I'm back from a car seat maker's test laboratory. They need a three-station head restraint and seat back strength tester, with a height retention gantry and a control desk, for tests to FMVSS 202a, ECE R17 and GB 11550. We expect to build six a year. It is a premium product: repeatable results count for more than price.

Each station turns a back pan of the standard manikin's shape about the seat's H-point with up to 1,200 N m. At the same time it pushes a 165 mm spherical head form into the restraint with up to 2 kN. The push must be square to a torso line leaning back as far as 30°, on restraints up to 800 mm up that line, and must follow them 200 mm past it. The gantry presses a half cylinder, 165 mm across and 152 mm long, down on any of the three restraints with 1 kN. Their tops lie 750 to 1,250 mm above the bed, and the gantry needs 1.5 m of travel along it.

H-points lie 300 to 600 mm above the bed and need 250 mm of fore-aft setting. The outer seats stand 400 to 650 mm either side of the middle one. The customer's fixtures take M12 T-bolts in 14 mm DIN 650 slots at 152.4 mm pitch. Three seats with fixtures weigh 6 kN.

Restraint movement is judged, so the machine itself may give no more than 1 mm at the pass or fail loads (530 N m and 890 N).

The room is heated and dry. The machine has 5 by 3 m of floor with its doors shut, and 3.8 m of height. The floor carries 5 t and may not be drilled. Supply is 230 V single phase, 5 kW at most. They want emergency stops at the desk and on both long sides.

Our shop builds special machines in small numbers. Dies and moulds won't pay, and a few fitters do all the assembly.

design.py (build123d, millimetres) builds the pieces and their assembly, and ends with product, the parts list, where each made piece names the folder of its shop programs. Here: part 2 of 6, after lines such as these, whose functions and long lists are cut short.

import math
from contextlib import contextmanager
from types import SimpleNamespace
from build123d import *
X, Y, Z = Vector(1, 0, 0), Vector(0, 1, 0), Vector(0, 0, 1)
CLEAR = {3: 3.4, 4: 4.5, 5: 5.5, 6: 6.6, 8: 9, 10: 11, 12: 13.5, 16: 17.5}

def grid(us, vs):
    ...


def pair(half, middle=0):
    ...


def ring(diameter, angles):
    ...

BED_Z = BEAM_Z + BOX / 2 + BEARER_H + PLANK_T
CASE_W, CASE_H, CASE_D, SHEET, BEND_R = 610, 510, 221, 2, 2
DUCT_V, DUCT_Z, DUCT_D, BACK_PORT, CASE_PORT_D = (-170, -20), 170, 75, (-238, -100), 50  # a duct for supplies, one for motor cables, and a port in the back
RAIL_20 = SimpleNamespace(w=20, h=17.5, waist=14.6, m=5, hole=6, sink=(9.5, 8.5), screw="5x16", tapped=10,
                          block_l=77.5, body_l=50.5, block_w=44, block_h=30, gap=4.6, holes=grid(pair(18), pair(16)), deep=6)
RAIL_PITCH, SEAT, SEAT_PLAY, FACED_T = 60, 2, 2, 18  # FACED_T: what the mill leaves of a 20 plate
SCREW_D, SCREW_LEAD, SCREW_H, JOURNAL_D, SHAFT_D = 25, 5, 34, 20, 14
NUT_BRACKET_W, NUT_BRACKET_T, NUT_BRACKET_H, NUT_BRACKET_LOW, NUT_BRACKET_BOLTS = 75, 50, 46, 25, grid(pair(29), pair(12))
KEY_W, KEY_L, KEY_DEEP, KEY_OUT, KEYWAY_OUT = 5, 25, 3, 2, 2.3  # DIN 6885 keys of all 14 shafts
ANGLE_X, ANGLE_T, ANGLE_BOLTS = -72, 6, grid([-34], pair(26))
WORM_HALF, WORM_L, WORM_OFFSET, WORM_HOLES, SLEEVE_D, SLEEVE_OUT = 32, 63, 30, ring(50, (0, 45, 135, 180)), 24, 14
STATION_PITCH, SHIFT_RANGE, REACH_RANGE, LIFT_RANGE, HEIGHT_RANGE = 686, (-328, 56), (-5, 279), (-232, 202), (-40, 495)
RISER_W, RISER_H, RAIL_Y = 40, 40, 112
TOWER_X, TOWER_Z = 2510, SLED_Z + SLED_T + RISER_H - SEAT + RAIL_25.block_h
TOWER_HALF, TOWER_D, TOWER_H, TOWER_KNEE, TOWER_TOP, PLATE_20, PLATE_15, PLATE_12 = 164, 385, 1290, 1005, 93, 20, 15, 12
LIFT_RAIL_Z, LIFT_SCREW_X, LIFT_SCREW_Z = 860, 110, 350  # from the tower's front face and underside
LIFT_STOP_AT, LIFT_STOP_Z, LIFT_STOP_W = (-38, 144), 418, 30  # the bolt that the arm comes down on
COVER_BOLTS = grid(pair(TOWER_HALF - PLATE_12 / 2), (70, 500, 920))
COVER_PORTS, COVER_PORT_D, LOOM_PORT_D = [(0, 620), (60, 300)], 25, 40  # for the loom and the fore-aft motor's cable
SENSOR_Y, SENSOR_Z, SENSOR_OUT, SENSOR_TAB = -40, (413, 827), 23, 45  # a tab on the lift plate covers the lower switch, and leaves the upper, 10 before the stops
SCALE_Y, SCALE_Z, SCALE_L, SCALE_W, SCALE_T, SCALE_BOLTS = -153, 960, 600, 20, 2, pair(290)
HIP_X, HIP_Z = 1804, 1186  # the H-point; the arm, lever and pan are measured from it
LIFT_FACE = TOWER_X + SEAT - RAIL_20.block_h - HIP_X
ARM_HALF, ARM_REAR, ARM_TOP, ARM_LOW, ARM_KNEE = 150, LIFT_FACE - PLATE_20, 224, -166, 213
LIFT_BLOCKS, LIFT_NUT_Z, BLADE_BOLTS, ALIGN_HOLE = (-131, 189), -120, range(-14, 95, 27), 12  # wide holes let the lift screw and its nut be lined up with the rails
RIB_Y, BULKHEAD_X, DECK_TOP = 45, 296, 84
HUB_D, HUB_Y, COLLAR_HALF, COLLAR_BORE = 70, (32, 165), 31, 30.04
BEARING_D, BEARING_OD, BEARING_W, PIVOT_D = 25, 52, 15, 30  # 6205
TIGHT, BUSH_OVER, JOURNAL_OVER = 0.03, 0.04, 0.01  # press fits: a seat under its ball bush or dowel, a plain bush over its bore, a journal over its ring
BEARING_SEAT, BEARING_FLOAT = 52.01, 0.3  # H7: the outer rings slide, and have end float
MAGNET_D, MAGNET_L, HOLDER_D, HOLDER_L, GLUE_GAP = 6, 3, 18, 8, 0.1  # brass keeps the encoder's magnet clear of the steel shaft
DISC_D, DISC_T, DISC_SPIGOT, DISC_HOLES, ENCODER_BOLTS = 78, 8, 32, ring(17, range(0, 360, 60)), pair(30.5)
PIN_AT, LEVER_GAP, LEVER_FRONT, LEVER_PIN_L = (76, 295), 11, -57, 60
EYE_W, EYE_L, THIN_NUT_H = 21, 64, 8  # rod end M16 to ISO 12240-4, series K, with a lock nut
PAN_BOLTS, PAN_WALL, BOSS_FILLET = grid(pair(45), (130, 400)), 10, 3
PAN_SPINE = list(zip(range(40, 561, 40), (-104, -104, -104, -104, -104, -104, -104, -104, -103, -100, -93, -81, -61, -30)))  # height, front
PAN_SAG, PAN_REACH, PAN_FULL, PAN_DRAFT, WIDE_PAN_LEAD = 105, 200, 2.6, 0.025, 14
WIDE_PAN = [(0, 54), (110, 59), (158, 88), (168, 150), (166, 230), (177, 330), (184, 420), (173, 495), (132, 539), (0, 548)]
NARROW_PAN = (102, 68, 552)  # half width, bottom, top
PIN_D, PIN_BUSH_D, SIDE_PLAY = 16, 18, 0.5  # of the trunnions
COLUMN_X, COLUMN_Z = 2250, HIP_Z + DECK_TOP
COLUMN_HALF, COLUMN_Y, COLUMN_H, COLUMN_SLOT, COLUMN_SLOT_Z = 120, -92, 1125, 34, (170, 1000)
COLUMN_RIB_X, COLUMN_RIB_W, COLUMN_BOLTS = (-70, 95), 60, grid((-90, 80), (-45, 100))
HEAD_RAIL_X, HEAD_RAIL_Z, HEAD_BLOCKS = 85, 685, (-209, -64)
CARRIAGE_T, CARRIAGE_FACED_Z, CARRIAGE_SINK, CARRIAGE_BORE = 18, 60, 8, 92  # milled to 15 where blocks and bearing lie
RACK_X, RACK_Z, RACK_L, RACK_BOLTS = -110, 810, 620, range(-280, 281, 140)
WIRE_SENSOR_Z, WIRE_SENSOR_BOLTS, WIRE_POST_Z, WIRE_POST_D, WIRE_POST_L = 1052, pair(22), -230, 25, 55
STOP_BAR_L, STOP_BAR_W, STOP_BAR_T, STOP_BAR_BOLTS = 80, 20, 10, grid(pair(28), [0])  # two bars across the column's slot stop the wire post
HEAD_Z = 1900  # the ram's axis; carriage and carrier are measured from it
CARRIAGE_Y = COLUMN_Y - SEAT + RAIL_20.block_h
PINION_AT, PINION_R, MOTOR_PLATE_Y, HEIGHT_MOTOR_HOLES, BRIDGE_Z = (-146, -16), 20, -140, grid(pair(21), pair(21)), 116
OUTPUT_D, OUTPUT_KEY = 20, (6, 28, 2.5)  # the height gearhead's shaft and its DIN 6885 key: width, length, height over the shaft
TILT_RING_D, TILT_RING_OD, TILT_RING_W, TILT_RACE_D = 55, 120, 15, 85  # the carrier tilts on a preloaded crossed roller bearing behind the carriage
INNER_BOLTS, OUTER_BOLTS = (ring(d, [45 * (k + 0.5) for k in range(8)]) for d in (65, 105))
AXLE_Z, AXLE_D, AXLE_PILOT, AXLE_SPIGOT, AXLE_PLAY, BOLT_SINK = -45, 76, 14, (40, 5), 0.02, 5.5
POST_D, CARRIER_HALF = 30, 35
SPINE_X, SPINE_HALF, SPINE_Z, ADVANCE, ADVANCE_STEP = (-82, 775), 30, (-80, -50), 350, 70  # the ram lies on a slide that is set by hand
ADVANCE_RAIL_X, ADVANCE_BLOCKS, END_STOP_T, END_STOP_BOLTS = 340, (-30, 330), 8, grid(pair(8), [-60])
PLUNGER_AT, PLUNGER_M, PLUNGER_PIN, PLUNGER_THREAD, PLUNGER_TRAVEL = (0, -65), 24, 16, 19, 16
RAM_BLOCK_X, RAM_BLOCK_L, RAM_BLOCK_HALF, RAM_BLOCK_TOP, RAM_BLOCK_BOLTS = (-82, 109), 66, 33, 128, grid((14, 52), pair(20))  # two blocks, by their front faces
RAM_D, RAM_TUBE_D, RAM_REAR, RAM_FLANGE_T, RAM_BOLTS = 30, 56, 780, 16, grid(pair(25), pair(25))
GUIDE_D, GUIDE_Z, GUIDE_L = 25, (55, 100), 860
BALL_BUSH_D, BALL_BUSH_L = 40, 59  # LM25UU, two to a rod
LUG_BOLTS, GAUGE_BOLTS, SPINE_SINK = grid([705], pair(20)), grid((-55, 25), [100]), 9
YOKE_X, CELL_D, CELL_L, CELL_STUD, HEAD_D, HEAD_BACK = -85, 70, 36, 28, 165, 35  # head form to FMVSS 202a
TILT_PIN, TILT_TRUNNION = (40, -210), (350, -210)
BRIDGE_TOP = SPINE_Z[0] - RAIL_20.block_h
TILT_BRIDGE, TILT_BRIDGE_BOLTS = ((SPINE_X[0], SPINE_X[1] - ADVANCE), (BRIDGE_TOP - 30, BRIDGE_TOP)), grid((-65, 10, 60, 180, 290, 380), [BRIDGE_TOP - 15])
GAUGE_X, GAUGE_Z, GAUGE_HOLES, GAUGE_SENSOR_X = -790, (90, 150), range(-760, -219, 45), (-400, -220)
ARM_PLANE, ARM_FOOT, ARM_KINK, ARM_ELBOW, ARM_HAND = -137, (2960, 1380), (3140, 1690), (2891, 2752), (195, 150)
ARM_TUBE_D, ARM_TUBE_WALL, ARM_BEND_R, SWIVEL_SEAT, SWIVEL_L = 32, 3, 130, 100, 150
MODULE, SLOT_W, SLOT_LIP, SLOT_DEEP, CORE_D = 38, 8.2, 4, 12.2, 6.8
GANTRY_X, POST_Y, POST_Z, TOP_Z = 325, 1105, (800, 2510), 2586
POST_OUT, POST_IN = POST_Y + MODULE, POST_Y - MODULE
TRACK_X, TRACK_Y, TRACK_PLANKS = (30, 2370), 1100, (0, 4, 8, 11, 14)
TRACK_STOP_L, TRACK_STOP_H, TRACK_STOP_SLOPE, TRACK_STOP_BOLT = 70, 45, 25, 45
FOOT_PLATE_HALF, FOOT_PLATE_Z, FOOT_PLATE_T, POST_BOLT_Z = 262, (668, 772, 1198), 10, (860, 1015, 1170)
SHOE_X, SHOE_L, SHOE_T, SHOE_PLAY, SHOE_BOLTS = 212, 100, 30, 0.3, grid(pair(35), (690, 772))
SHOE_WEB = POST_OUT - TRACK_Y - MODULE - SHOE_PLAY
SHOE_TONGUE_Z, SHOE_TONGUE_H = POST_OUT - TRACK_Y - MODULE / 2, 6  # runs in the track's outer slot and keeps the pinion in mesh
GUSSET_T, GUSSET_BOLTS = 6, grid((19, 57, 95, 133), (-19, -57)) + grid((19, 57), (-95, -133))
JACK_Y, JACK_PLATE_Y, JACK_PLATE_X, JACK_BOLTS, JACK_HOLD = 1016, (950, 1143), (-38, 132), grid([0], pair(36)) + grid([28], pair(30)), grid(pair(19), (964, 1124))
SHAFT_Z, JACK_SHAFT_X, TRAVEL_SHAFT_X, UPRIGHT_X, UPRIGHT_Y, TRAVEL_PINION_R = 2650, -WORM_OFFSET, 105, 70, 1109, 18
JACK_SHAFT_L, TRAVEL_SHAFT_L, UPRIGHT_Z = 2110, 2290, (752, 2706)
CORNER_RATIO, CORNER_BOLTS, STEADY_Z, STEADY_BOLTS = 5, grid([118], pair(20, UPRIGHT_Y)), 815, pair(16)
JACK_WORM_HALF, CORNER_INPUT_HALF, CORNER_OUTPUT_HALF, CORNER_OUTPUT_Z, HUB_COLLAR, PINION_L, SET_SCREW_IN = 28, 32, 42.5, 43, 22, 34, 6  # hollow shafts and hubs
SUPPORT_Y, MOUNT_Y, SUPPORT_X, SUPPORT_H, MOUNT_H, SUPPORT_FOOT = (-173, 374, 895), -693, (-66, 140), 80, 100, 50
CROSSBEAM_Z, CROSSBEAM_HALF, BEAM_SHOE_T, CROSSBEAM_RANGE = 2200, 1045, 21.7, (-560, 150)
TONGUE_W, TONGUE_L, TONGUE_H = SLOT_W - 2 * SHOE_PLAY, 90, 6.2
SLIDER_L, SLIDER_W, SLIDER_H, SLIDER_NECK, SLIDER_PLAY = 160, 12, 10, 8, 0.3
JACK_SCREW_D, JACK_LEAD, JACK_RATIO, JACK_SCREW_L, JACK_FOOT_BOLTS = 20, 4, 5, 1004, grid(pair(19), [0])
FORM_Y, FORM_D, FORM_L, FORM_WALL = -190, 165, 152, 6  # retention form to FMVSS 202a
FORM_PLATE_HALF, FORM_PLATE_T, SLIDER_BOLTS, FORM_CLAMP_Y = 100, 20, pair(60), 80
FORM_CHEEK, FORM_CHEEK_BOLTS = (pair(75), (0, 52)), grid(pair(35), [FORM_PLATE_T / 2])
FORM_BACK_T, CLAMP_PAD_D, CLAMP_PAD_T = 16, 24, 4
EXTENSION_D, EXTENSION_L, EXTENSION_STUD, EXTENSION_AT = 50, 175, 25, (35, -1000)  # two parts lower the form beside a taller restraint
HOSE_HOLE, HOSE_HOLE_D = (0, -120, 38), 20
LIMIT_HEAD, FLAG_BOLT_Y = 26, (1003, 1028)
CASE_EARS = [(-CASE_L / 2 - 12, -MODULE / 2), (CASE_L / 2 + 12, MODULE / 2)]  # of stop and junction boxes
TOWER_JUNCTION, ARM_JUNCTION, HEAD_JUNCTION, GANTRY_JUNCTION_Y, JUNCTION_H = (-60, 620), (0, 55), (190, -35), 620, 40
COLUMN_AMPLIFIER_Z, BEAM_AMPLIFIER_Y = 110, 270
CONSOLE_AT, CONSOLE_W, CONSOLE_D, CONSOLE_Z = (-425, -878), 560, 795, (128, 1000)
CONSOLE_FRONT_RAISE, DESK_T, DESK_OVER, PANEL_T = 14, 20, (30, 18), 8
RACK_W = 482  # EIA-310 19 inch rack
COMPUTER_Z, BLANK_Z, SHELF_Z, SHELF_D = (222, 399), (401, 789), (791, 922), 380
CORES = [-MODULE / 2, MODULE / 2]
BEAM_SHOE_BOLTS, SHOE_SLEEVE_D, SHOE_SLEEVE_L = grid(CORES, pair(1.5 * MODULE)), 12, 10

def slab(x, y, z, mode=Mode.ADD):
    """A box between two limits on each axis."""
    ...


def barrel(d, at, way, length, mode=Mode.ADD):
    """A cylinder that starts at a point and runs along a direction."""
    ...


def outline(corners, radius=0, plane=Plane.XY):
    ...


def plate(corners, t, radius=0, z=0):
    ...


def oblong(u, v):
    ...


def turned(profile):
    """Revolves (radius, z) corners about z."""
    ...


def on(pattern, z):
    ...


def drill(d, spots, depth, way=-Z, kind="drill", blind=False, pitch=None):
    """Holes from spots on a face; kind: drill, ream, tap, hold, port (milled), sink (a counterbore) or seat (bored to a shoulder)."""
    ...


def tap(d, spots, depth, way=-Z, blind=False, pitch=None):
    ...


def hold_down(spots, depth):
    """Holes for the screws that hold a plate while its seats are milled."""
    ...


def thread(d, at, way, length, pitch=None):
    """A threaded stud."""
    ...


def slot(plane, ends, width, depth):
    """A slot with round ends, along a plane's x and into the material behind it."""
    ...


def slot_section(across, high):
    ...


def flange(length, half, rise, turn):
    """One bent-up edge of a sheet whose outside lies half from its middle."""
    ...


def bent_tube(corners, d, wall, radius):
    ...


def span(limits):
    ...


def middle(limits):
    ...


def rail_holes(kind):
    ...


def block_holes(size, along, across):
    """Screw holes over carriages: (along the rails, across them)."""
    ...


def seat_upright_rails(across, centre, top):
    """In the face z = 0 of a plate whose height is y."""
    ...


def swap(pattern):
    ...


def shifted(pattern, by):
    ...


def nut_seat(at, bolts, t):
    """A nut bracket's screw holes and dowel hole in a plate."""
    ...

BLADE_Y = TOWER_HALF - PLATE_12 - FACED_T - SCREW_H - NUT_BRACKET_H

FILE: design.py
def make_lift_stop_lug():
    with BuildPart() as lug:
        plate(oblong((LIFT_STOP_AT[0] - LIFT_STOP_W / 2, 0), pair(LIFT_STOP_W / 2)), PLATE_20)
        tap(12, [(LIFT_STOP_AT[0], 0, PLATE_20)], PLATE_20)
    return lug.part


def make_tower_cover():
    with BuildPart() as cover:
        plate(oblong(pair(TOWER_HALF), (PLATE_20, TOWER_KNEE - 60)), 3, 3)
        drill(CLEAR[5], on(COVER_BOLTS, 3), 3)
        for port, d in zip(COVER_PORTS, (LOOM_PORT_D, COVER_PORT_D)):
            drill(d, on([port], 3), 3)
    return cover.part


def make_cable_arm_lug():
    with BuildPart() as lug:
        with BuildSketch():
            Circle(20)
            with Locations((-110, -75)):
                Rectangle(50, 50)
            make_hull()
        extrude(amount=PLATE_15)
        tap(12, [(0, 0, PLATE_15)], PLATE_15)
    return lug.part


def scale_ticks():
    """Height and length of the engraved ticks: one each 10 mm, longer each 50."""
    return [(z, 14 if z % 50 == 0 else 8) for z in range(-270, 271, 10)]


def make_lift_scale():
    with BuildPart() as strip:
        plate(oblong(pair(SCALE_W / 2), pair(SCALE_L / 2)), SCALE_T)
        drill(CLEAR[4], on(grid([0], SCALE_BOLTS), SCALE_T), SCALE_T)
        with BuildSketch(Plane.XY.offset(SCALE_T)) as ticks:
            for z, length in scale_ticks():
                with Locations((1 - SCALE_W / 2, z)):
                    Rectangle(length, 0.2, align=(Align.MIN, Align.CENTER))
        extrude(ticks.sketch, amount=-0.3, mode=Mode.SUBTRACT)
    return strip.part


# ---------------------------------------------------------------- lift arms and H-point pivots

def lift_holes():
    return swap(block_holes(RAIL_20, LIFT_BLOCKS, pair(RAIL_Y)))


def blade_holes():
    return grid([BLADE_Y - PLATE_20 / 2], [LIFT_NUT_Z + v for v in BLADE_BOLTS])


FLAG_Z, POINTER_Z, LIFT_SEATS = (175, 205), (92, 112), [(-ARM_HALF, -84), (28, ARM_HALF)]


def make_lift_plate():
    with BuildPart() as lift:
        tab = [(SENSOR_Y - 25, ARM_LOW), (SENSOR_Y - 15, ARM_LOW - SENSOR_TAB), (SENSOR_Y + 15, ARM_LOW - SENSOR_TAB), (SENSOR_Y + 25, ARM_LOW)]
        plate([(-ARM_HALF, ARM_TOP), (-ARM_HALF, ARM_LOW), *tab, (ARM_HALF, ARM_LOW), (ARM_HALF, ARM_TOP)], PLATE_20 + SEAT)
        for x in LIFT_SEATS:
            slab(x, (ARM_LOW, ARM_TOP), (PLATE_20, PLATE_20 + SEAT), Mode.SUBTRACT)
        hold_down(on(grid((-60, 5), (-140, 200)), PLATE_20 + SEAT), PLATE_20 + SEAT)
        drill(CLEAR[5], on(lift_holes(), PLATE_20), PLATE_20)
        drill(ALIGN_HOLE, on(blade_holes(), PLATE_20), PLATE_20)
        tap(5, [(-ARM_HALF, z, PLATE_20 / 2) for z in FLAG_Z + POINTER_Z], 11, X, blind=True)
    return lift.part


BLADE_NUT = (TOWER_X + LIFT_SCREW_X - HIP_X - LIFT_FACE, 0)


def make_nut_blade():  # carries the lift nut
    tip = BLADE_NUT[0] + 42
    with BuildPart() as blade:
        plate([(0, -30), (tip, -30), (tip, 30), (0, 110)], PLATE_20)
        nut_seat(BLADE_NUT, NUT_BRACKET_BOLTS, PLATE_20)
        tap(10, [(0, v, PLATE_20 / 2) for v in BLADE_BOLTS], 23, X, blind=True)
    return blade.part


def arm_nose():
    """Where the arm's upper and lower edges meet the hub."""
    return ring(HUB_D, (85, -15))


def make_arm_plate():
    top, low = arm_nose()
    with BuildPart() as arm:
        with BuildSketch():
            with BuildLine():
                Polyline(top, (ARM_KNEE, ARM_TOP), (ARM_REAR, ARM_TOP), (ARM_REAR, ARM_LOW), (500, -38))
                ThreePointArc((500, -38), (350, 38), (185, 42))
                Line((185, 42), low)
                RadiusArc(low, top, -HUB_D / 2)
            make_face()
        extrude(amount=PLATE_12)
    return arm.part


def make_nose_rib():
    top, low = arm_nose()
    with BuildPart() as rib:
        with BuildSketch():
            with BuildLine():
                Polyline(top, (ARM_KNEE, ARM_TOP), (BULKHEAD_X, ARM_TOP), (BULKHEAD_X, 55), (185, 42), low)
                RadiusArc(low, top, -HUB_D / 2)
            make_face()
        extrude(amount=PLATE_12)
    return rib.part


def make_arm_bulkhead():
    with BuildPart() as bulkhead:
        plate(oblong(pair(ARM_HALF - PLATE_12), (55, ARM_TOP - 10)), PLATE_12)
    return bulkhead.part


def make_arm_deck():
    with BuildPart() as deck:
        plate(oblong((HIP_X + BULKHEAD_X + PLATE_12 - COLUMN_X, HIP_X + ARM_REAR - COLUMN_X), pair(ARM_HALF - PLATE_12)), PLATE_20)
        tap(12, on(COLUMN_BOLTS, PLATE_20), PLATE_20)
    return deck.part


def hub_profile():
    """z = 0 is the outer end, with the bearing's seat."""
    r, seat, deep, length = HUB_D / 2, BEARING_SEAT / 2, BEARING_W + BEARING_FLOAT, span(HUB_Y)
    return [(r - 1, 0), (r, -1), (r, 1 - length), (r - 1, -length), (20, -length), (20, -deep), (seat, -deep), (seat, -0.5), (seat + 0.5, 0)]


def make_pivot_hub():
    with BuildPart() as hub:
        turned(hub_profile())
        tap(4, on(grid(ENCODER_BOLTS, [0]), 0), 9, blind=True)
    return hub.part


def pivot_shaft_profile():
    end, r = HUB_Y[1], (BEARING_D + JOURNAL_OVER) / 2
    half = [(r - 0.5, end), (r, end - 0.5), (r, end - BEARING_W), (PIVOT_D / 2 - 0.5, end - BEARING_W), (PIVOT_D / 2, end - BEARING_W - 0.5)]
    return [(0, end), *half, *((u, -v) for u, v in half[::-1]), (0, -end)]


def make_pivot_shaft():
    with BuildPart() as shaft:
        turned(pivot_shaft_profile())
        tap(4, on(DISC_HOLES, HUB_Y[1]), 10, blind=True)
        drill(HOLDER_D + GLUE_GAP, [(0, 0, -HUB_Y[1])], HOLDER_L, Z, "sink")
    return shaft.part


def make_magnet_holder():
    with BuildPart() as holder:
        barrel(HOLDER_D, (0, 0, 0), Z, HOLDER_L)
        drill(MAGNET_D + GLUE_GAP, [(0, 0, HOLDER_L)], MAGNET_L, kind="sink")
    return holder.part


def disc_profile():
    return [(0, DISC_T), (DISC_D / 2 - 1, DISC_T), (DISC_D / 2, DISC_T - 1), (DISC_D / 2, 1), (DISC_SPIGOT / 2, 1), (DISC_SPIGOT / 2, 0), (0, 0)]


def make_pivot_disc():
    with BuildPart() as disc:
        turned(disc_profile())
        drill(CLEAR[4], on(DISC_HOLES, DISC_T), DISC_T)
    return disc.part


def collar_profile():
    r, bore = HUB_D / 2, COLLAR_BORE / 2
    half = [(bore, COLLAR_HALF - 0.5), (bore + 0.5, COLLAR_HALF), (r - 1, COLLAR_HALF), (r, COLLAR_HALF - 1)]
    return half + [(u, -v) for u, v in half[::-1]]


def make_pivot_collar():
    with BuildPart() as collar:
        turned(collar_profile())
        tap(8, [(0, -HUB_D / 2, 0)], (HUB_D - PIVOT_D) / 2 + 1, Y)
    return collar.part


def make_lever_plate():
    front, rear = ring(HUB_D, (150, 50))
    with BuildPart() as lever:
        with BuildSketch():
            with BuildLine():
                Polyline(front, (LEVER_FRONT, 75), (LEVER_FRONT, 440), (-20, 440), (PIN_AT[0] + 22, PIN_AT[1] + 18), (PIN_AT[0] + 22, PIN_AT[1] - 18), (40, 250), rear)
                RadiusArc(rear, front, -HUB_D / 2)
            make_face()
        extrude(amount=PLATE_15)
        drill(PIN_D, on([PIN_AT], PLATE_15), PLATE_15, kind="ream")
    return lever.part


def make_pan_plate():
    with BuildPart() as mount:
        plate(oblong(pair(62), (100, 425)), PLATE_12, 8)
        drill(CLEAR[8], on(PAN_BOLTS, PLATE_12), PLATE_12)
    return mount.part


def pan_skin(front, rear):
    """What lies between two copies of the manikin's back contour, moved along x; rear=None fills to the flat back."""
    def contour(z, x):
        return [(x + PAN_SAG * (abs(y) / PAN_REACH) ** PAN_FULL, y, z) for y in range(-PAN_REACH, PAN_REACH + 1, 25)]

    sections = []
    for z, x in PAN_SPINE:
        face, back = contour(z, x + front), contour(z, x + rear) if rear is not None else [(100, y, z) for y in pair(PAN_REACH)]
        sections.append(Wire([Edge.make_spline(face), Edge.make_line(face[-1], back[-1]), Edge.make_spline(back[::-1]), Edge.make_line(back[0], face[0])]))
    return Solid.make_loft(sections)


def pan_outline(wide):
    with BuildSketch(Plane.YZ) as sketch:
        if wide:
            with BuildLine():
                Spline(*WIDE_PAN, tangents=[(1, 0), (-1, 0)], tangent_scalars=[1, 1])
                mirror(about=Plane.YZ)
            make_face()
        else:
            with Locations((0, middle(NARROW_PAN[1:]))):
                RectangleRounded(2 * NARROW_PAN[0], span(NARROW_PAN[1:]), 15)
    return sketch.sketch.face()


def pan_prism(wide, x):
    """The pan's outline from x = 0 to x, narrowing for draft."""
    outline_ = pan_outline(wide)
    centre = outline_.center()
    narrow = scale(outline_, 1 - abs(x) * PAN_DRAFT / (outline_.bounding_box().size.Y / 2), about=centre, mode=Mode.PRIVATE)
    return Solid.make_loft([outline_.outer_wire(), (Pos(x, 0, 0) * narrow).face().outer_wire()])


def pan_bosses(wide, stock=0):
    seat, lead = LEVER_FRONT - PLATE_12 + stock, WIDE_PAN_LEAD * wide
    return [Solid.make_cone(10, 12, lead + stock + (27 if z < PIN_AT[1] else 24), Plane(origin=(seat, y, z), z_dir=-X)) for y, z in PAN_BOLTS]


def back_pan(wide):
    lead = WIDE_PAN_LEAD * wide
    with BuildPart() as pan:
        add(pan_skin(-lead, PAN_WALL - lead))
        add(pan_prism(wide, -140), mode=Mode.INTERSECT)
        add(pan_bosses(wide))
        fillet(pan.edges(Select.NEW), BOSS_FILLET)
        tap(8, [(LEVER_FRONT - PLATE_12, y, z) for y, z in PAN_BOLTS], 16, -X, blind=True)
    return pan.part


def make_wide_back_pan():
    return back_pan(True)


def make_narrow_back_pan():
    return back_pan(False)


def make_lift_flag():
    with BuildPart() as flag:
        plate([(-9, 165), (34, 165), (34, 190), (14, 232), (-9, 232)], 3, 2)
        drill(CLEAR[5], on(grid([0], FLAG_Z), 3), 3)
    return flag.part


def make_lift_pointer():
    with BuildPart() as pointer:
        plate([(-9, 80), (34, 80), (34, 124), (-9, 124)], 3, 2)
        drill(CLEAR[5], on(grid([0], POINTER_Z), 3), 3)
    return pointer.part


# ---------------------------------------------------------------- head columns

def make_column_foot():
    with BuildPart() as foot:
        plate(oblong((-COLUMN_HALF, 195), (PLATE_12 + 2 - ARM_HALF, 125)), PLATE_20, 5)
        drill(CLEAR[12], on(COLUMN_BOLTS, PLATE_20), PLATE_20)
        tap(8, on(shifted(CASE_EARS, ARM_JUNCTION), PLATE_20), PLATE_20)
    return foot.part


STOP_BAR_Z = [HEAD_Z + WIRE_POST_Z - COLUMN_Z + end + s * (WIRE_POST_D + STOP_BAR_W) / 2 for end, s in zip(HEIGHT_RANGE, (-1, 1))]


def make_stop_bar():
    with BuildPart() as bar:
        slab(pair(STOP_BAR_L / 2), pair(STOP_BAR_W / 2), (0, STOP_BAR_T))
        tap(8, on(STOP_BAR_BOLTS, STOP_BAR_T), STOP_BAR_T)
    return bar.part


def make_column_plate():
    with BuildPart() as column:
        with BuildSketch():
            Polygon(*oblong(pair(COLUMN_HALF), (PLATE_20, COLUMN_H)), align=None)
            with Locations((0, middle(COLUMN_SLOT_Z))):
                SlotOverall(span(COLUMN_SLOT_Z), COLUMN_SLOT, rotation=90, mode=Mode.SUBTRACT)
        extrude(amount=PLATE_20)
        seat_upright_rails(HEAD_RAIL_X, HEAD_RAIL_Z, COLUMN_H)
        drill(CLEAR[8], [(u, z, 0) for z in STOP_BAR_Z for u, _ in STOP_BAR_BOLTS], PLATE_20, Z)
        tap(8, [(-u, COLUMN_AMPLIFIER_Z + v, 0) for u, v in CASE_EARS], 12, Z, blind=True)
        tap(5, [(RACK_X, RACK_Z + u, PLATE_20) for u in RACK_BOLTS], 11, blind=True)
        tap(4, on(grid(WIRE_SENSOR_BOLTS, [WIRE_SENSOR_Z]), PLATE_20), 9, blind=True)
    return column.part


def make_column_rib():
    low, step, top = ARM_HALF - PLATE_12 - 2 + COLUMN_Y - PLATE_20, ARM_TOP - DECK_TOP + 4, COLUMN_H - 14
    with BuildPart() as rib:
        plate([(0, PLATE_20), (0, top), (20 - COLUMN_RIB_W, top), (-COLUMN_RIB_W, top - 24), (-COLUMN_RIB_W, step), (-low, step), (-low, PLATE_20)], PLATE_12)
    return rib.part


def make_trunnion_cheek():
    drop = PIN_AT[1] - DECK_TOP - PLATE_20
    with BuildPart() as cheek:
        plate([(-55, -drop), (28, -drop), (28, 15), (15, 28), (-15, 28), (-28, 15)], PLATE_15)
        drill(PIN_BUSH_D, [(0, 0, PLATE_15)], PLATE_15, kind="ream")
    return cheek.part


def carriage_holes():
    return swap(block_holes(RAIL_20, HEAD_BLOCKS, pair(HEAD_RAIL_X)))


CARRIAGE_X, CARRIAGE_LOW = pair(115), -245


def make_head_carriage():
    (front, rear), axle = CARRIAGE_X, (0, AXLE_Z)
    notch = [(front, -105), (-96, -120), (-96, -165), (front, -180)]  # for the head form at full tilt
    with BuildPart() as carriage:
        plate([(front, CARRIAGE_LOW), (rear, CARRIAGE_LOW), (rear, 95), (215, 125), (215, 160), (198, 178), (front, 178), (-195, 150), (-195, 102), (front, 102), *notch], CARRIAGE_T)
        slab(CARRIAGE_X, (CARRIAGE_LOW, CARRIAGE_FACED_Z), (PLATE_15, CARRIAGE_T), Mode.SUBTRACT)
        hold_down(on(grid(pair(80), (80, 160)), CARRIAGE_T), CARRIAGE_T)
        drill(CARRIAGE_BORE, on([axle], PLATE_15), PLATE_15)
        tap(5, on(shifted(OUTER_BOLTS, axle), PLATE_15), PLATE_15)
        tap(12, [(0, WIRE_POST_Z, PLATE_15)], PLATE_15)
        drill(CLEAR[5], on(carriage_holes(), PLATE_15), PLATE_15)
        drill(9.5, on(carriage_holes(), 0), CARRIAGE_SINK, Z, "sink")
    return carriage.part


def post_profile(length):
    return [(0, length), (POST_D / 2 - 1, length), (POST_D / 2, length - 1), (POST_D / 2, 0), (0, 0)]


def pin_post(length):
    with BuildPart() as post:
        turned(post_profile(length))
        tap(12, [(0, 0, length)], 21, blind=True)
    return post.part


CARRIAGE_FACE = CARRIAGE_Y + PLATE_15
CARRIAGE_BACK = CARRIAGE_FACE - CARRIAGE_T
TILT_POST_L, CABLE_POST_L = -8 - CARRIAGE_FACE, CARRIAGE_BACK - ARM_PLANE


def make_tilt_post():
    return pin_post(TILT_POST_L)


def make_cable_post():
    return pin_post(CABLE_POST_L)


def make_motor_bridge():
    with BuildPart() as bridge:
        plate(oblong((-192, -136), (MOTOR_PLATE_Y, CARRIAGE_BACK)), PLATE_20)
    return bridge.part


def make_height_motor_plate():
    with BuildPart() as mount:
        plate([(-180, -50), (-112, -50), (-112, 40), (-128, 144), (-198, 144), (-198, 100), (-180, 60)], PLATE_12, 4)
        drill(OUTPUT_D + 8, on([PINION_AT], PLATE_12), PLATE_12)
        drill(CLEAR[5], on(shifted(HEIGHT_MOTOR_HOLES, PINION_AT), PLATE_12), PLATE_12)
    return mount.part


# ---------------------------------------------------------------- head carriers

def make_ram_block():
    """x runs back from its front face."""
    with BuildPart() as block:
        slab((0, RAM_BLOCK_L), pair(RAM_BLOCK_HALF), (SPINE_Z[1], RAM_BLOCK_TOP))
        drill(RAM_TUBE_D + 0.5, [(0, 0, 0)], RAM_BLOCK_L, X, "port")
        drill(GUIDE_D + 3, [(RAM_BLOCK_L, 0, z) for z in GUIDE_Z], RAM_BLOCK_L - BALL_BUSH_L, -X)
        drill(BALL_BUSH_D - TIGHT, [(0, 0, z) for z in GUIDE_Z], BALL_BUSH_L, X, "seat")
        tap(6, [(RAM_BLOCK_L, y, z) for y, z in RAM_BOLTS], 16, -X, blind=True)
        tap(8, on(RAM_BLOCK_BOLTS, SPINE_Z[1]), 16, Z, blind=True)
    return block.part


def spine_holes():
    return [spot for x in RAM_BLOCK_X for spot in shifted(RAM_BLOCK_BOLTS, (x, 0))] + LUG_BOLTS


def make_ram_slide():
    """The bar under the ram, with its rail below and a row of holes for the plunger."""
    low = SPINE_Z[0]
    with BuildPart() as slide:
        slab(SPINE_X, pair(SPINE_HALF), SPINE_Z)
        tap(RAIL_20.m, [(ADVANCE_RAIL_X + u, 0, low) for u in rail_holes("Advance")], RAIL_20.tapped, Z, blind=True)
        drill(CLEAR[8], on(spine_holes(), low), span(SPINE_Z), Z)
        drill(14, on(spine_holes(), low), SPINE_SINK, Z, "sink")
        drill(PLUNGER_PIN + 0.05, [(PLUNGER_AT[0] + x, SPINE_HALF, PLUNGER_AT[1]) for x in range(0, ADVANCE + 1, ADVANCE_STEP)], PLUNGER_TRAVEL, -Y, "sink")
        for x, way in zip(SPINE_X, (X, -X)):
            tap(6, [(x, y, z) for y, z in END_STOP_BOLTS], 14, way, blind=True)
    return slide.part


def make_slide_stop():  # meets the end of the tilt bridge
    with BuildPart() as stop:
        plate(oblong(pair(20), (BRIDGE_TOP - 15, SPINE_Z[1] - 2)), END_STOP_T, 3)
        drill(CLEAR[6], on(END_STOP_BOLTS, END_STOP_T), END_STOP_T)
    return stop.part


AXLE_L = -CARRIER_HALF - PLATE_12 - CARRIAGE_Y


def axle_profile():
    """z = 0 lies on the tilt cheek; a spigot centres it there, and a pilot in the bearing."""
    (spigot, low), pilot, top = ((AXLE_SPIGOT[0] - AXLE_PLAY) / 2, -AXLE_SPIGOT[1]), (TILT_RING_D - AXLE_PLAY) / 2, AXLE_L + AXLE_PILOT
    return [(0, low), (spigot - 0.5, low), (spigot, low + 0.5), (spigot, 0), (AXLE_D / 2, 0), (AXLE_D / 2, AXLE_L), (pilot, AXLE_L), (pilot, top - 1), (pilot - 1, top), (0, top)]


def make_tilt_axle():
    with BuildPart() as axle:
        turned(axle_profile())
        drill(CLEAR[5], on(INNER_BOLTS, AXLE_L), AXLE_L)
    return axle.part


def make_tilt_bridge():
    """Joins the carrier's two sides, and bears the slide's carriages; z runs across the carrier."""
    low, top = TILT_BRIDGE[1]
    with BuildPart() as bridge:
        slab(*TILT_BRIDGE, (0, 2 * CARRIER_HALF))
        tap(6, on(TILT_BRIDGE_BOLTS, 0), 17, Z, blind=True)
        tap(6, on(TILT_BRIDGE_BOLTS, 2 * CARRIER_HALF), 17, blind=True)
        drill(CLEAR[5], [(x, top, CARRIER_HALF + y) for x, y in block_holes(RAIL_20, ADVANCE_BLOCKS, [0])], top - low, -Y)
    return bridge.part


CARRIER_LOW = [(-75, TILT_BRIDGE[1][0]), (290, TILT_BRIDGE[1][0]), *grid(pair(35, TILT_TRUNNION[0]), [TILT_TRUNNION[1] - 30])]  # the lower edge of both sides


def make_tilt_cheek():  # the carrier's inner side
    axle = (0, AXLE_Z)
    with BuildPart() as cheek:
        plate([*CARRIER_LOW, (400, -155), (400, -95), (62, -95), (36, 0), (-36, 0), (-62, -95), (-75, -95)], PLATE_12, 5)
        drill(CLEAR[6], on(TILT_BRIDGE_BOLTS, PLATE_12), PLATE_12)
        drill(11, on(TILT_BRIDGE_BOLTS, PLATE_12), BOLT_SINK + 1, kind="sink")
        drill(AXLE_SPIGOT[0], on([axle], PLATE_12), PLATE_12, kind="ream")
        drill(CLEAR[5], on(shifted(INNER_BOLTS, axle), PLATE_12), PLATE_12)
        drill(9.5, on(shifted(INNER_BOLTS, axle), 0), BOLT_SINK, Z, "sink")
        drill(PIN_BUSH_D, on([TILT_TRUNNION], PLATE_12), PLATE_12, kind="ream")
    return cheek.part


def make_carrier_frame():
    with BuildPart() as ladder:
        with BuildSketch():
            add(outline([*CARRIER_LOW, (400, -158), (780, -158), (780, 22), (110, 22), (45, 120), (-75, 120)], 8))
            for window in ((435, 490), (510, 715)):
                add(outline(oblong(window, (-135, -25)), 8), mode=Mode.SUBTRACT)
        extrude(amount=PLATE_15)
        drill(CLEAR[6], on(TILT_BRIDGE_BOLTS, PLATE_15), PLATE_15)
        tap(PLUNGER_M, on([PLUNGER_AT], PLATE_15), PLATE_15)
        tap(8, on(GAUGE_BOLTS + [(HEAD_JUNCTION[0] + u, HEAD_JUNCTION[1] - v) for u, v in CASE_EARS], PLATE_15), PLATE_15)
        drill(PIN_BUSH_D, on([TILT_TRUNNION], PLATE_15), PLATE_15, kind="ream")
    return ladder.part


def make_ram_yoke():
    with BuildPart() as yoke:
        with BuildSketch():
            with Locations((0, GUIDE_Z[1] / 2)):
                SlotCenterToCenter(GUIDE_Z[1], 36, rotation=90)
        extrude(amount=PLATE_20)
        drill(CLEAR[16], [(0, 0, PLATE_20)], PLATE_20)
        drill(CLEAR[8], on(grid([0], GUIDE_Z), PLATE_20), PLATE_20)
    return yoke.part


def make_head_form():
    r = HEAD_D / 2
    with BuildPart() as head:
        Sphere(r)
        slab(pair(r), pair(r), (-r, -HEAD_BACK), Mode.SUBTRACT)
        tap(16, [(0, 0, -HEAD_BACK)], CELL_STUD + 4, Z, blind=True)
    return head.part


def make_gauge_beam():
    low, top = GAUGE_Z
    with BuildPart() as beam:
        plate([(GAUGE_X, low), (-200, low), (-110, low - 12), (45, low - 12), (45, 120), (-110, 120), (-200, top), (GAUGE_X, top)], PLATE_20, 5)
        drill(32, on(grid(GAUGE_HOLES, [middle(GAUGE_Z)]), PLATE_20), PLATE_20)
        drill(CLEAR[8], on(GAUGE_BOLTS, PLATE_20), PLATE_20)
        tap(4, [(x, top, PLATE_20 / 2) for x in GAUGE_SENSOR_X], 9, -Y, blind=True)
    return beam.part


def towards(start, end, distance):
    return Vector(start) + (Vector(end) - Vector(start)).normalized() * distance


def lower_arm_corners():
    kink, elbow = (Vector(*p) - Vector(*ARM_FOOT) for p in (ARM_KINK, ARM_ELBOW))
    return [towards((0, 0), kink, SWIVEL_SEAT), kink, towards(elbow, kink, SWIVEL_SEAT)]


def make_lower_cable_arm():
    with BuildPart() as arm:
        bent_tube(lower_arm_corners(), ARM_TUBE_D, ARM_TUBE_WALL, ARM_BEND_R)
    return arm.part


UPPER_ARM_L = math.dist(ARM_ELBOW, (COLUMN_X + ARM_HAND[0], HEAD_Z + ARM_HAND[1])) - 2 * SWIVEL_SEAT


def make_upper_cable_arm():
    with BuildPart() as arm:
        barrel(ARM_TUBE_D, (0, 0, 0), Z, UPPER_ARM_L)
        barrel(ARM_TUBE_D - 2 * ARM_TUBE_WALL, (0, 0, 0), Z, UPPER_ARM_L, Mode.SUBTRACT)
    return arm.part


# ---------------------------------------------------------------- gantry

def slot_profile(across, high, length):
    with BuildPart() as profile:
        extrude(slot_section(across, high), amount=length)
    return profile.part


def make_gantry_track():
    return slot_profile(1, 2, span(TRACK_X))


def make_gantry_post():
    return slot_profile(2, 2, span(POST_Z))


def make_top_beam():
    with BuildPart() as beam:
        extrude(slot_section(2, 2), amount=2 * POST_OUT)
        drill(JACK_SCREW_D + 4, [(0, MODULE, POST_OUT + y) for y in pair(JACK_Y)], 2 * MODULE, -Y)
    return beam.part


def make_crossbeam():
    with BuildPart() as beam:
        extrude(slot_section(2, 4), amount=2 * CROSSBEAM_HALF)
        for z, way in ((0, Z), (2 * CROSSBEAM_HALF, -Z)):
            tap(8, on(grid(CORES, pair(1.5 * MODULE)), z), 24, way)
    return beam.part


def make_gantry_foot_plate():
    low, waist, top = FOOT_PLATE_Z
    corners = [(FOOT_PLATE_HALF, low), (FOOT_PLATE_HALF, waist + 15), (MODULE, top)]
    with BuildPart() as foot:
        plate(shifted(corners + [(-u, v) for u, v in corners[::-1]], (0, -BED_Z)), FOOT_PLATE_T, 3)
        drill(CLEAR[8], on(shifted(grid(CORES, POST_BOLT_Z), (0, -BED_Z)), FOOT_PLATE_T), FOOT_PLATE_T)
        small = [spot for x in pair(SHOE_X) for spot in shifted(SHOE_BOLTS, (x, 0))] + grid([UPRIGHT_X + u for u in STEADY_BOLTS], [STEADY_Z])
        drill(CLEAR[6], on(shifted(small, (0, -BED_Z)), FOOT_PLATE_T), FOOT_PLATE_T)
    return foot.part


def make_gantry_shoe():
    """Wraps the track's outer edge; z runs inward from the foot plate, y up from the bed."""
    with BuildPart() as shoe:
        slab(pair(SHOE_L / 2), (-36, 74), (0, SHOE_T))
        slab(pair(SHOE_L / 2), (-SHOE_PLAY, MODULE), (SHOE_WEB, SHOE_T), Mode.SUBTRACT)
        slab(pair(SHOE_L / 2), (MODULE - SHOE_TONGUE_H, MODULE), pair(TONGUE_W / 2, SHOE_TONGUE_Z))
        tap(6, on(shifted(SHOE_BOLTS, (0, -BED_Z)), 0), SHOE_T, Z)
    return shoe.part


def make_shaft_steady():  # lower bearing of an upright shaft
    with BuildPart() as steady:
        plate(oblong(pair(26), (UPRIGHT_Y - POST_OUT, 20)), PLATE_20)
        drill(18, [(0, 0, PLATE_20)], PLATE_20, kind="ream")
        tap(6, [(u, UPRIGHT_Y - POST_OUT, PLATE_20 / 2) for u in STEADY_BOLTS], 13, Y, blind=True)
    return steady.part


def make_corner_gusset():
    with BuildPart() as gusset:
        plate([(0, 0), (4 * MODULE, 0), (4 * MODULE, -2 * MODULE), (2 * MODULE, -4 * MODULE), (0, -4 * MODULE)], GUSSET_T, 3)
        drill(CLEAR[8], on(GUSSET_BOLTS, GUSSET_T), GUSSET_T)
    return gusset.part

def make_jack_plate():
    centre = (0, -JACK_Y)
    with BuildPart() as mount:
        plate(shifted(oblong(JACK_PLATE_X, JACK_PLATE_Y), centre), PLATE_12, 4)
        drill(JACK_SCREW_D + 4, [(0, 0, PLATE_12)], PLATE_12)
        drill(SHAFT_D + 4, [(UPRIGHT_X, UPRIGHT_Y - JACK_Y, PLATE_12)], PLATE_12)
        drill(CLEAR[8], on(shifted(JACK_HOLD, centre), PLATE_12), PLATE_12)
        drill(CLEAR[6], on(shifted(CORNER_BOLTS, centre), PLATE_12), PLATE_12)
        tap(6, on(JACK_BOLTS, PLATE_12), PLATE_12)
    return mount.part


def shaft_angle(high, d, kind):
    """An angle across the top beam, upright on y = 0, for both cross shafts."""
    section = [(0, 0), (SUPPORT_FOOT, 0), (SUPPORT_FOOT, ANGLE_T), (ANGLE_T, ANGLE_T), (ANGLE_T, high), (0, high)]
    extrude(outline(section, plane=Plane.YZ.offset(SUPPORT_X[0])), amount=span(SUPPORT_X), dir=X)
    drill(CLEAR[8], on(grid(CORES, [30]), ANGLE_T), ANGLE_T)
    drill(d, [(x, 0, SHAFT_Z - TOP_Z) for x in (JACK_SHAFT_X, TRAVEL_SHAFT_X)], ANGLE_T, Y, kind)


def make_shaft_support():
    with BuildPart() as support:
        shaft_angle(SUPPORT_H, 18, "ream")
    return support.part


def make_gearmotor_mount():
    with BuildPart() as mount:
        shaft_angle(MOUNT_H, SHAFT_D + 4, "drill")
        drill(CLEAR[6], [(x + u, 0, SHAFT_Z - TOP_Z + v) for x in (JACK_SHAFT_X, TRAVEL_SHAFT_X) for u, v in WORM_HOLES], ANGLE_T, Y)
    return mount.part


def key_seat(collar, way):
    """Along a shaft: under a hub whose collar ends there, and as far again outside, where the key is laid in."""
    return sorted((collar - way * (KEY_L + 1), collar + way * (KEY_L + 2)))


def cross_seats(length, hubs):
    """For the gearmotor, and for two hubs whose collars end so far from the middle."""
    return [key_seat(length / 2 + y, way) for y, way in ((MOUNT_Y - WORM_L - SLEEVE_OUT, -1), (-hubs, 1), (hubs, -1))]


JACK_SEATS, TRAVEL_SEATS = cross_seats(JACK_SHAFT_L, JACK_Y - JACK_WORM_HALF - HUB_COLLAR), cross_seats(TRAVEL_SHAFT_L, UPRIGHT_Y - CORNER_INPUT_HALF - HUB_COLLAR)
UPRIGHT_SEATS = [(-KEY_W, PINION_L - 1), (TOP_Z + PLATE_12 + CORNER_OUTPUT_Z + CORNER_OUTPUT_HALF + HUB_COLLAR - KEY_L - 1 - UPRIGHT_Z[0], span(UPRIGHT_Z) + KEY_W)]


def bright_shaft(length, seats):
    with BuildPart() as shaft:
        barrel(SHAFT_D, (0, 0, 0), Z, length)
        for ends in seats:
            slot(Plane(origin=(SHAFT_D / 2, 0, 0), x_dir=Z, z_dir=X), ends, KEY_W, KEY_DEEP)
    return shaft.part


def make_jack_shaft():
    return bright_shaft(JACK_SHAFT_L, JACK_SEATS)


def make_travel_shaft():
    return bright_shaft(TRAVEL_SHAFT_L, TRAVEL_SEATS)


def make_upright_shaft():
    return bright_shaft(span(UPRIGHT_Z), UPRIGHT_SEATS)


def make_beam_shoe():
    """On the crossbeam's end; two tongues run in the post's slots."""
    with BuildPart() as shoe:
        slab(pair(MODULE), (-2 * MODULE - 20, 2 * MODULE), (0, BEAM_SHOE_T))
        for x in CORES:
            slab(pair(TONGUE_W / 2, x), pair(TONGUE_L / 2), (BEAM_SHOE_T, BEAM_SHOE_T + TONGUE_H))
        drill(SHOE_SLEEVE_D + 0.2, on(BEAM_SHOE_BOLTS, BEAM_SHOE_T), BEAM_SHOE_T)
        drill(17, on(BEAM_SHOE_BOLTS, BEAM_SHOE_T), BEAM_SHOE_T - SHOE_SLEEVE_L, kind="sink")
    return shoe.part


def make_beam_cheek():
    with BuildPart() as cheek:
        plate(oblong((-70, 25), pair(40)), GUSSET_T, 3)
        drill(CLEAR[8], on(grid([-30], CORES), GUSSET_T), GUSSET_T)
    return cheek.part


def make_switch_flag():
    """Steel target of the crossbeam's two switches; x from the beam's front face."""
    tip = POST_Y + MODULE / 2 - LIMIT_HEAD - 4
    with BuildPart() as flag:
        plate([(0, FLAG_BOLT_Y[0] - 13), (0, CROSSBEAM_HALF), (-4, CROSSBEAM_HALF + 5), (-4, tip), (-35, tip), (-35, tip - 19), (-10, CROSSBEAM_HALF), (-10, FLAG_BOLT_Y[0] - 13)], PLATE_20)
        drill(CLEAR[8], [(-10, y, PLATE_20 / 2) for y in FLAG_BOLT_Y], 10, X)
    return flag.part


def make_hose_bracket():  # angle 60 x 50 x 6
    with BuildPart() as bracket:
        extrude(outline([(0, 0), (50, 0), (50, ANGLE_T), (ANGLE_T, ANGLE_T), (ANGLE_T, 60), (0, 60)], plane=Plane.XZ), amount=160, both=True)
        drill(CLEAR[8], on(grid([MODULE / 2], pair(120)), ANGLE_T), ANGLE_T)
        drill(HOSE_HOLE_D, [HOSE_HOLE], ANGLE_T, X)
    return bracket.part


def make_track_stop():
    section = [(0, 0), (TRACK_STOP_L, 0), (TRACK_STOP_L, TRACK_STOP_H), (TRACK_STOP_SLOPE, TRACK_STOP_H), (0, TRACK_STOP_H - TRACK_STOP_SLOPE)]
    with BuildPart() as stop:
        extrude(outline(section, plane=Plane.XZ), amount=MODULE, both=True)
        drill(CLEAR[8], on(grid([TRACK_STOP_BOLT], CORES), TRACK_STOP_H), TRACK_STOP_H)
        drill(14, on(grid([TRACK_STOP_BOLT], CORES), TRACK_STOP_H), TRACK_STOP_H - PLATE_20, kind="sink")
    return stop.part


def make_form_plate():
    with BuildPart() as carriage:
        plate(oblong(pair(MODULE + 8), pair(FORM_PLATE_HALF)), FORM_PLATE_T, 5)
        drill(CLEAR[5], on(grid(CORES, SLIDER_BOLTS), FORM_PLATE_T), FORM_PLATE_T)
        tap(16, [(0, 0, FORM_PLATE_T)], FORM_PLATE_T)
        drill(CLAMP_PAD_D + 0.5, [(0, FORM_CLAMP_Y, FORM_PLATE_T)], CLAMP_PAD_T + 1, kind="sink")
        tap(8, [(0, FORM_CLAMP_Y, FORM_PLATE_T - CLAMP_PAD_T - 1)], FORM_PLATE_T - CLAMP_PAD_T - 1)
        tap(5, [(-MODULE - 8, y, z) for y, z in FORM_CHEEK_BOLTS], 12, X, blind=True)
    return carriage.part


def make_form_cheek():
    with BuildPart() as cheek:
        plate(oblong(*FORM_CHEEK), GUSSET_T, 3)
        drill(CLEAR[5], on(FORM_CHEEK_BOLTS, GUSSET_T), GUSSET_T)
    return cheek.part


def make_clamp_pad():  # spreads the clamp's force on the crossbeam
    with BuildPart() as pad:
        barrel(CLAMP_PAD_D, (0, 0, 0), Z, CLAMP_PAD_T)
    return pad.part


def make_form_slider():
    """A T-strip that hangs the form plate just below the crossbeam; z = 0 lies on the plate."""
    with BuildPart() as slider:
        slab(pair(SLIDER_NECK / 2), pair(SLIDER_L / 2), (0, SLIDER_H))
        slab(pair(SLIDER_W / 2), pair(SLIDER_L / 2), (SLOT_LIP + SLIDER_PLAY, SLIDER_H))
        tap(5, on(grid([0], SLIDER_BOLTS), 0), SLIDER_H, Z)
    return slider.part


def make_form_extension():
    """Its end at z = 0 screws onto the load cell's stud or the other part's; a set screw makes the stud at its far end."""
    with BuildPart() as extension:
        barrel(EXTENSION_D, (0, 0, 0), Z, EXTENSION_L)
        tap(16, [(0, 0, 0)], 30, Z, blind=True)
        tap(16, [(0, 0, EXTENSION_L)], 27, blind=True)
    return extension.part


def make_form_back():
    with BuildPart() as back:
        plate(oblong(pair(FORM_L / 2), pair(FORM_D / 2)), FORM_BACK_T)
        tap(16, [(0, 0, FORM_BACK_T)], FORM_BACK_T)
    return back.part


def make_form_shell():
    with BuildPart() as shell:
        with BuildSketch(Plane.YZ):
            Circle(FORM_D / 2)
            Circle(FORM_D / 2 - FORM_WALL, mode=Mode.SUBTRACT)
            Rectangle(FORM_D, FORM_D, align=(Align.CENTER, Align.MIN), mode=Mode.SUBTRACT)
        extrude(amount=FORM_L / 2, both=True)
    return shell.part


# ---------------------------------------------------------------- console

CONSOLE_X, CONSOLE_Y = (CONSOLE_W - MODULE) / 2, (CONSOLE_D - MODULE) / 2  # middles of the posts
CONSOLE_H = span(CONSOLE_Z)
SIDE_BOLT_Z, END_BOLT_Z = (1.5 * MODULE, CONSOLE_H - MODULE / 2), CONSOLE_FRONT_RAISE + MODULE / 2


def make_console_post():
    with BuildPart() as post:
        extrude(slot_section(1, 1), amount=CONSOLE_H)
        tap(10, [(0, 0, 0)], 24, Z)
        drill(CLEAR[8], [(0, -MODULE / 2, z) for z in SIDE_BOLT_Z], MODULE, Y)
        drill(CLEAR[8], [(-MODULE / 2, 0, END_BOLT_Z)], MODULE, X)
    return post.part


def console_rail(high, length, core):
    with BuildPart() as rail:
        extrude(slot_section(1, high), amount=length)
        for z, way in ((0, Z), (length, -Z)):
            tap(8, [(0, core, z)], 22, way)
    return rail.part


def make_console_side_rail():
    return console_rail(2, CONSOLE_D - 2 * MODULE, MODULE / 2)


def make_console_end_rail():
    return console_rail(2, CONSOLE_W - 2 * MODULE, -MODULE / 2)


def make_console_top_rail():
    return console_rail(1, CONSOLE_D - 2 * MODULE, 0)


def console_panel(length, height, port):
    with BuildPart() as panel:
        plate(oblong(pair(length / 2 + SLOT_DEEP - 0.5), (0, height)), PANEL_T, 2)
        if port:
            drill(CASE_PORT_D, [(length / 2 - 60, 90, PANEL_T)], PANEL_T)
    return panel.part


def make_console_side_panel():
    return console_panel(CONSOLE_D - 2 * MODULE, CONSOLE_H - 3 * MODULE + 2 * SLOT_DEEP - 0.5, True)


def make_console_rear_panel():
    return console_panel(CONSOLE_W - 2 * MODULE, CONSOLE_H - CONSOLE_FRONT_RAISE - 2 * MODULE + SLOT_DEEP - 0.3, False)


DESK_BOLTS = grid(pair(CONSOLE_X), pair(CONSOLE_Y - 90))


def make_desk_top():
    with BuildPart() as desk:
        plate(oblong(pair(CONSOLE_W / 2 + DESK_OVER[0]), pair(CONSOLE_D / 2 + DESK_OVER[1])), DESK_T, 6)
        drill(CLEAR[8], on(DESK_BOLTS, DESK_T), DESK_T)
        drill(14, on(DESK_BOLTS, DESK_T), 10, kind="sink")
        drill(CASE_PORT_D, [(0, 260, DESK_T)], DESK_T)
    return desk.part


def make_desk_trim():
    with BuildPart() as trim:
        slab(pair(CONSOLE_W / 2 + DESK_OVER[0] - 6), (0, 8), (0, 3))
    return trim.part


def rack_bolt_z(limits):
    return limits[0] + 22, limits[1] - 22


RACK_STRIP_Z, RACK_STRIP_BOLTS = (220, 990), (310, 960)


def make_rack_strip():
    """Bar 20 x 20 on a front post's inner face; z is the height."""
    with BuildPart() as strip:
        slab(pair(10), pair(10), (0, span(RACK_STRIP_Z)))
        drill(CLEAR[8], [(-10, 0, z - RACK_STRIP_Z[0]) for z in RACK_STRIP_BOLTS], 20, X)
        tap(5, [(0, -10, z - RACK_STRIP_Z[0]) for limits in (COMPUTER_Z, BLANK_Z, SHELF_Z) for z in rack_bolt_z(limits)], 20, Y)
    return strip.part


RACK_BOLT_X = pair(CONSOLE_W / 2 - MODULE - 10)


def make_blank_panel():
    with BuildPart() as panel:
        plate(oblong(pair(RACK_W / 2), (0, span(BLANK_Z))), SHEET, 2)
        drill(CLEAR[5], on(grid(RACK_BOLT_X, [z - BLANK_Z[0] for z in rack_bolt_z(BLANK_Z)]), SHEET), SHEET)
    return panel.part


STOP_AT, SHELF_W = (92, 62), 420


def make_printer_shelf():
    """The stop button's panel, with the shelf folded back from its lower edge; x runs down from its top edge."""
    high = span(SHELF_Z)
    with BuildPart() as shelf:
        slab((0, high - SHEET - BEND_R), pair(RACK_W / 2), (0, SHEET))
        flange(SHELF_W, high, SHELF_D, 0)
        drill(CLEAR[5], on(grid([SHELF_Z[1] - z for z in rack_bolt_z(SHELF_Z)], RACK_BOLT_X), SHEET), SHEET)
        drill(22.3, [(high - STOP_AT[1], -STOP_AT[0], SHEET)], SHEET)
    return shelf.part


def make_shelf_gusset():
    """x runs back from the shelf's front panel, y up from the shelf."""
    with BuildPart() as gusset:
        plate([(3, 0), (340, 0), (340, 12), (12, 125), (0, 125), (0, 3)], SHEET)
    return gusset.part


# ---------------------------------------------------------------- bought: fasteners

HEADS = {3: (5.5, 2.5), 4: (7, 3), 5: (8.5, 4), 6: (10, 5), 8: (13, 6), 10: (16, 8), 12: (18, 10), 16: (24, 14)}  # ISO 4762 head and key
BUTTONS = {4: (7.6, 2.2, 2.5), 5: (9.5, 2.75, 3), 6: (10.5, 3.3, 4), 8: (14, 4.4, 5)}  # ISO 7380 head, height and key
NUTS = {4: (7, 3.2), 5: (8, 4.7), 6: (10, 5.2), 12: (18, 10.8), 16: (24, 14.8), 19: (24, 4), 20: (30, 11), 25: (32, 5), 50: (60, 6)}


def hexagon(across, z, height, mode=Mode.ADD):
    with BuildSketch(Plane.XY.offset(z)) as sketch:
        RegularPolygon(across / 2, 6, major_radius=False)
    extrude(sketch.sketch, amount=height, mode=mode)


def make_cap_screw(d, length):
    with BuildPart() as screw:
        barrel(HEADS[d][0], (0, 0, 0), Z, d)
        barrel(d, (0, 0, 0), -Z, length)
        hexagon(HEADS[d][1], d, -0.55 * d, Mode.SUBTRACT)
    return screw.part


def make_button_screw(d, length):
    head, height, key = BUTTONS[d]
    with BuildPart() as screw:
        turned([(0, height), (0.22 * head, height), (0.45 * head, 0.4 * height), (head / 2, 0.15 * height), (head / 2, 0), (d / 2, 0), (d / 2, -length), (0, -length)])
        hexagon(key, height, -0.6 * height, Mode.SUBTRACT)
    return screw.part


def make_hex_bolt(d, length):
    with BuildPart() as bolt:
        hexagon(NUTS[d][0], 0, 0.625 * d)
        barrel(d, (0, 0, 0), -Z, length)
    return bolt.part


def make_set_screw(d, length):
    with BuildPart() as screw:
        barrel(d, (0, 0, 0), -Z, length)
        hexagon(d / 2, 0, -0.4 * d, Mode.SUBTRACT)
    return screw.part


def make_hex_nut(d):
    with BuildPart() as nut:
        hexagon(NUTS[d][0], 0, NUTS[d][1])
        tap(d, [(0, 0, 0)], NUTS[d][1], Z)
    return nut.part


def make_thin_nut(d, across=NUTS[16][0], height=THIN_NUT_H, pitch=None):
    with BuildPart() as nut:
        hexagon(across, 0, height)
        tap(d, [(0, 0, 0)], height, Z, pitch=pitch)
    return nut.part


def make_key():
    with BuildPart() as key:
        with BuildSketch():
            SlotOverall(KEY_L, KEY_W)
        extrude(amount=KEY_DEEP + KEY_OUT)
    return key.part


def make_nylon_nut(d):
    across, height = NUTS[d]
    with BuildPart() as nut:
        hexagon(across, 0, height)
        barrel(across - 1.1, (0, 0, height), Z, 0.3 * d)
        drill(d, [(0, 0, 0)], height + 0.3 * d, Z)
    return nut.part


def make_shoulder_screw(length):
    """The head bears on z = 0."""
    with BuildPart() as screw:
        barrel(24, (0, 0, 0), Z, 11)
        barrel(PIN_D - 0.03, (0, 0, 0), -Z, length)
        thread(12, (0, 0, -length), -Z, 18)
        hexagon(8, 11, -6, Mode.SUBTRACT)
    return screw.part
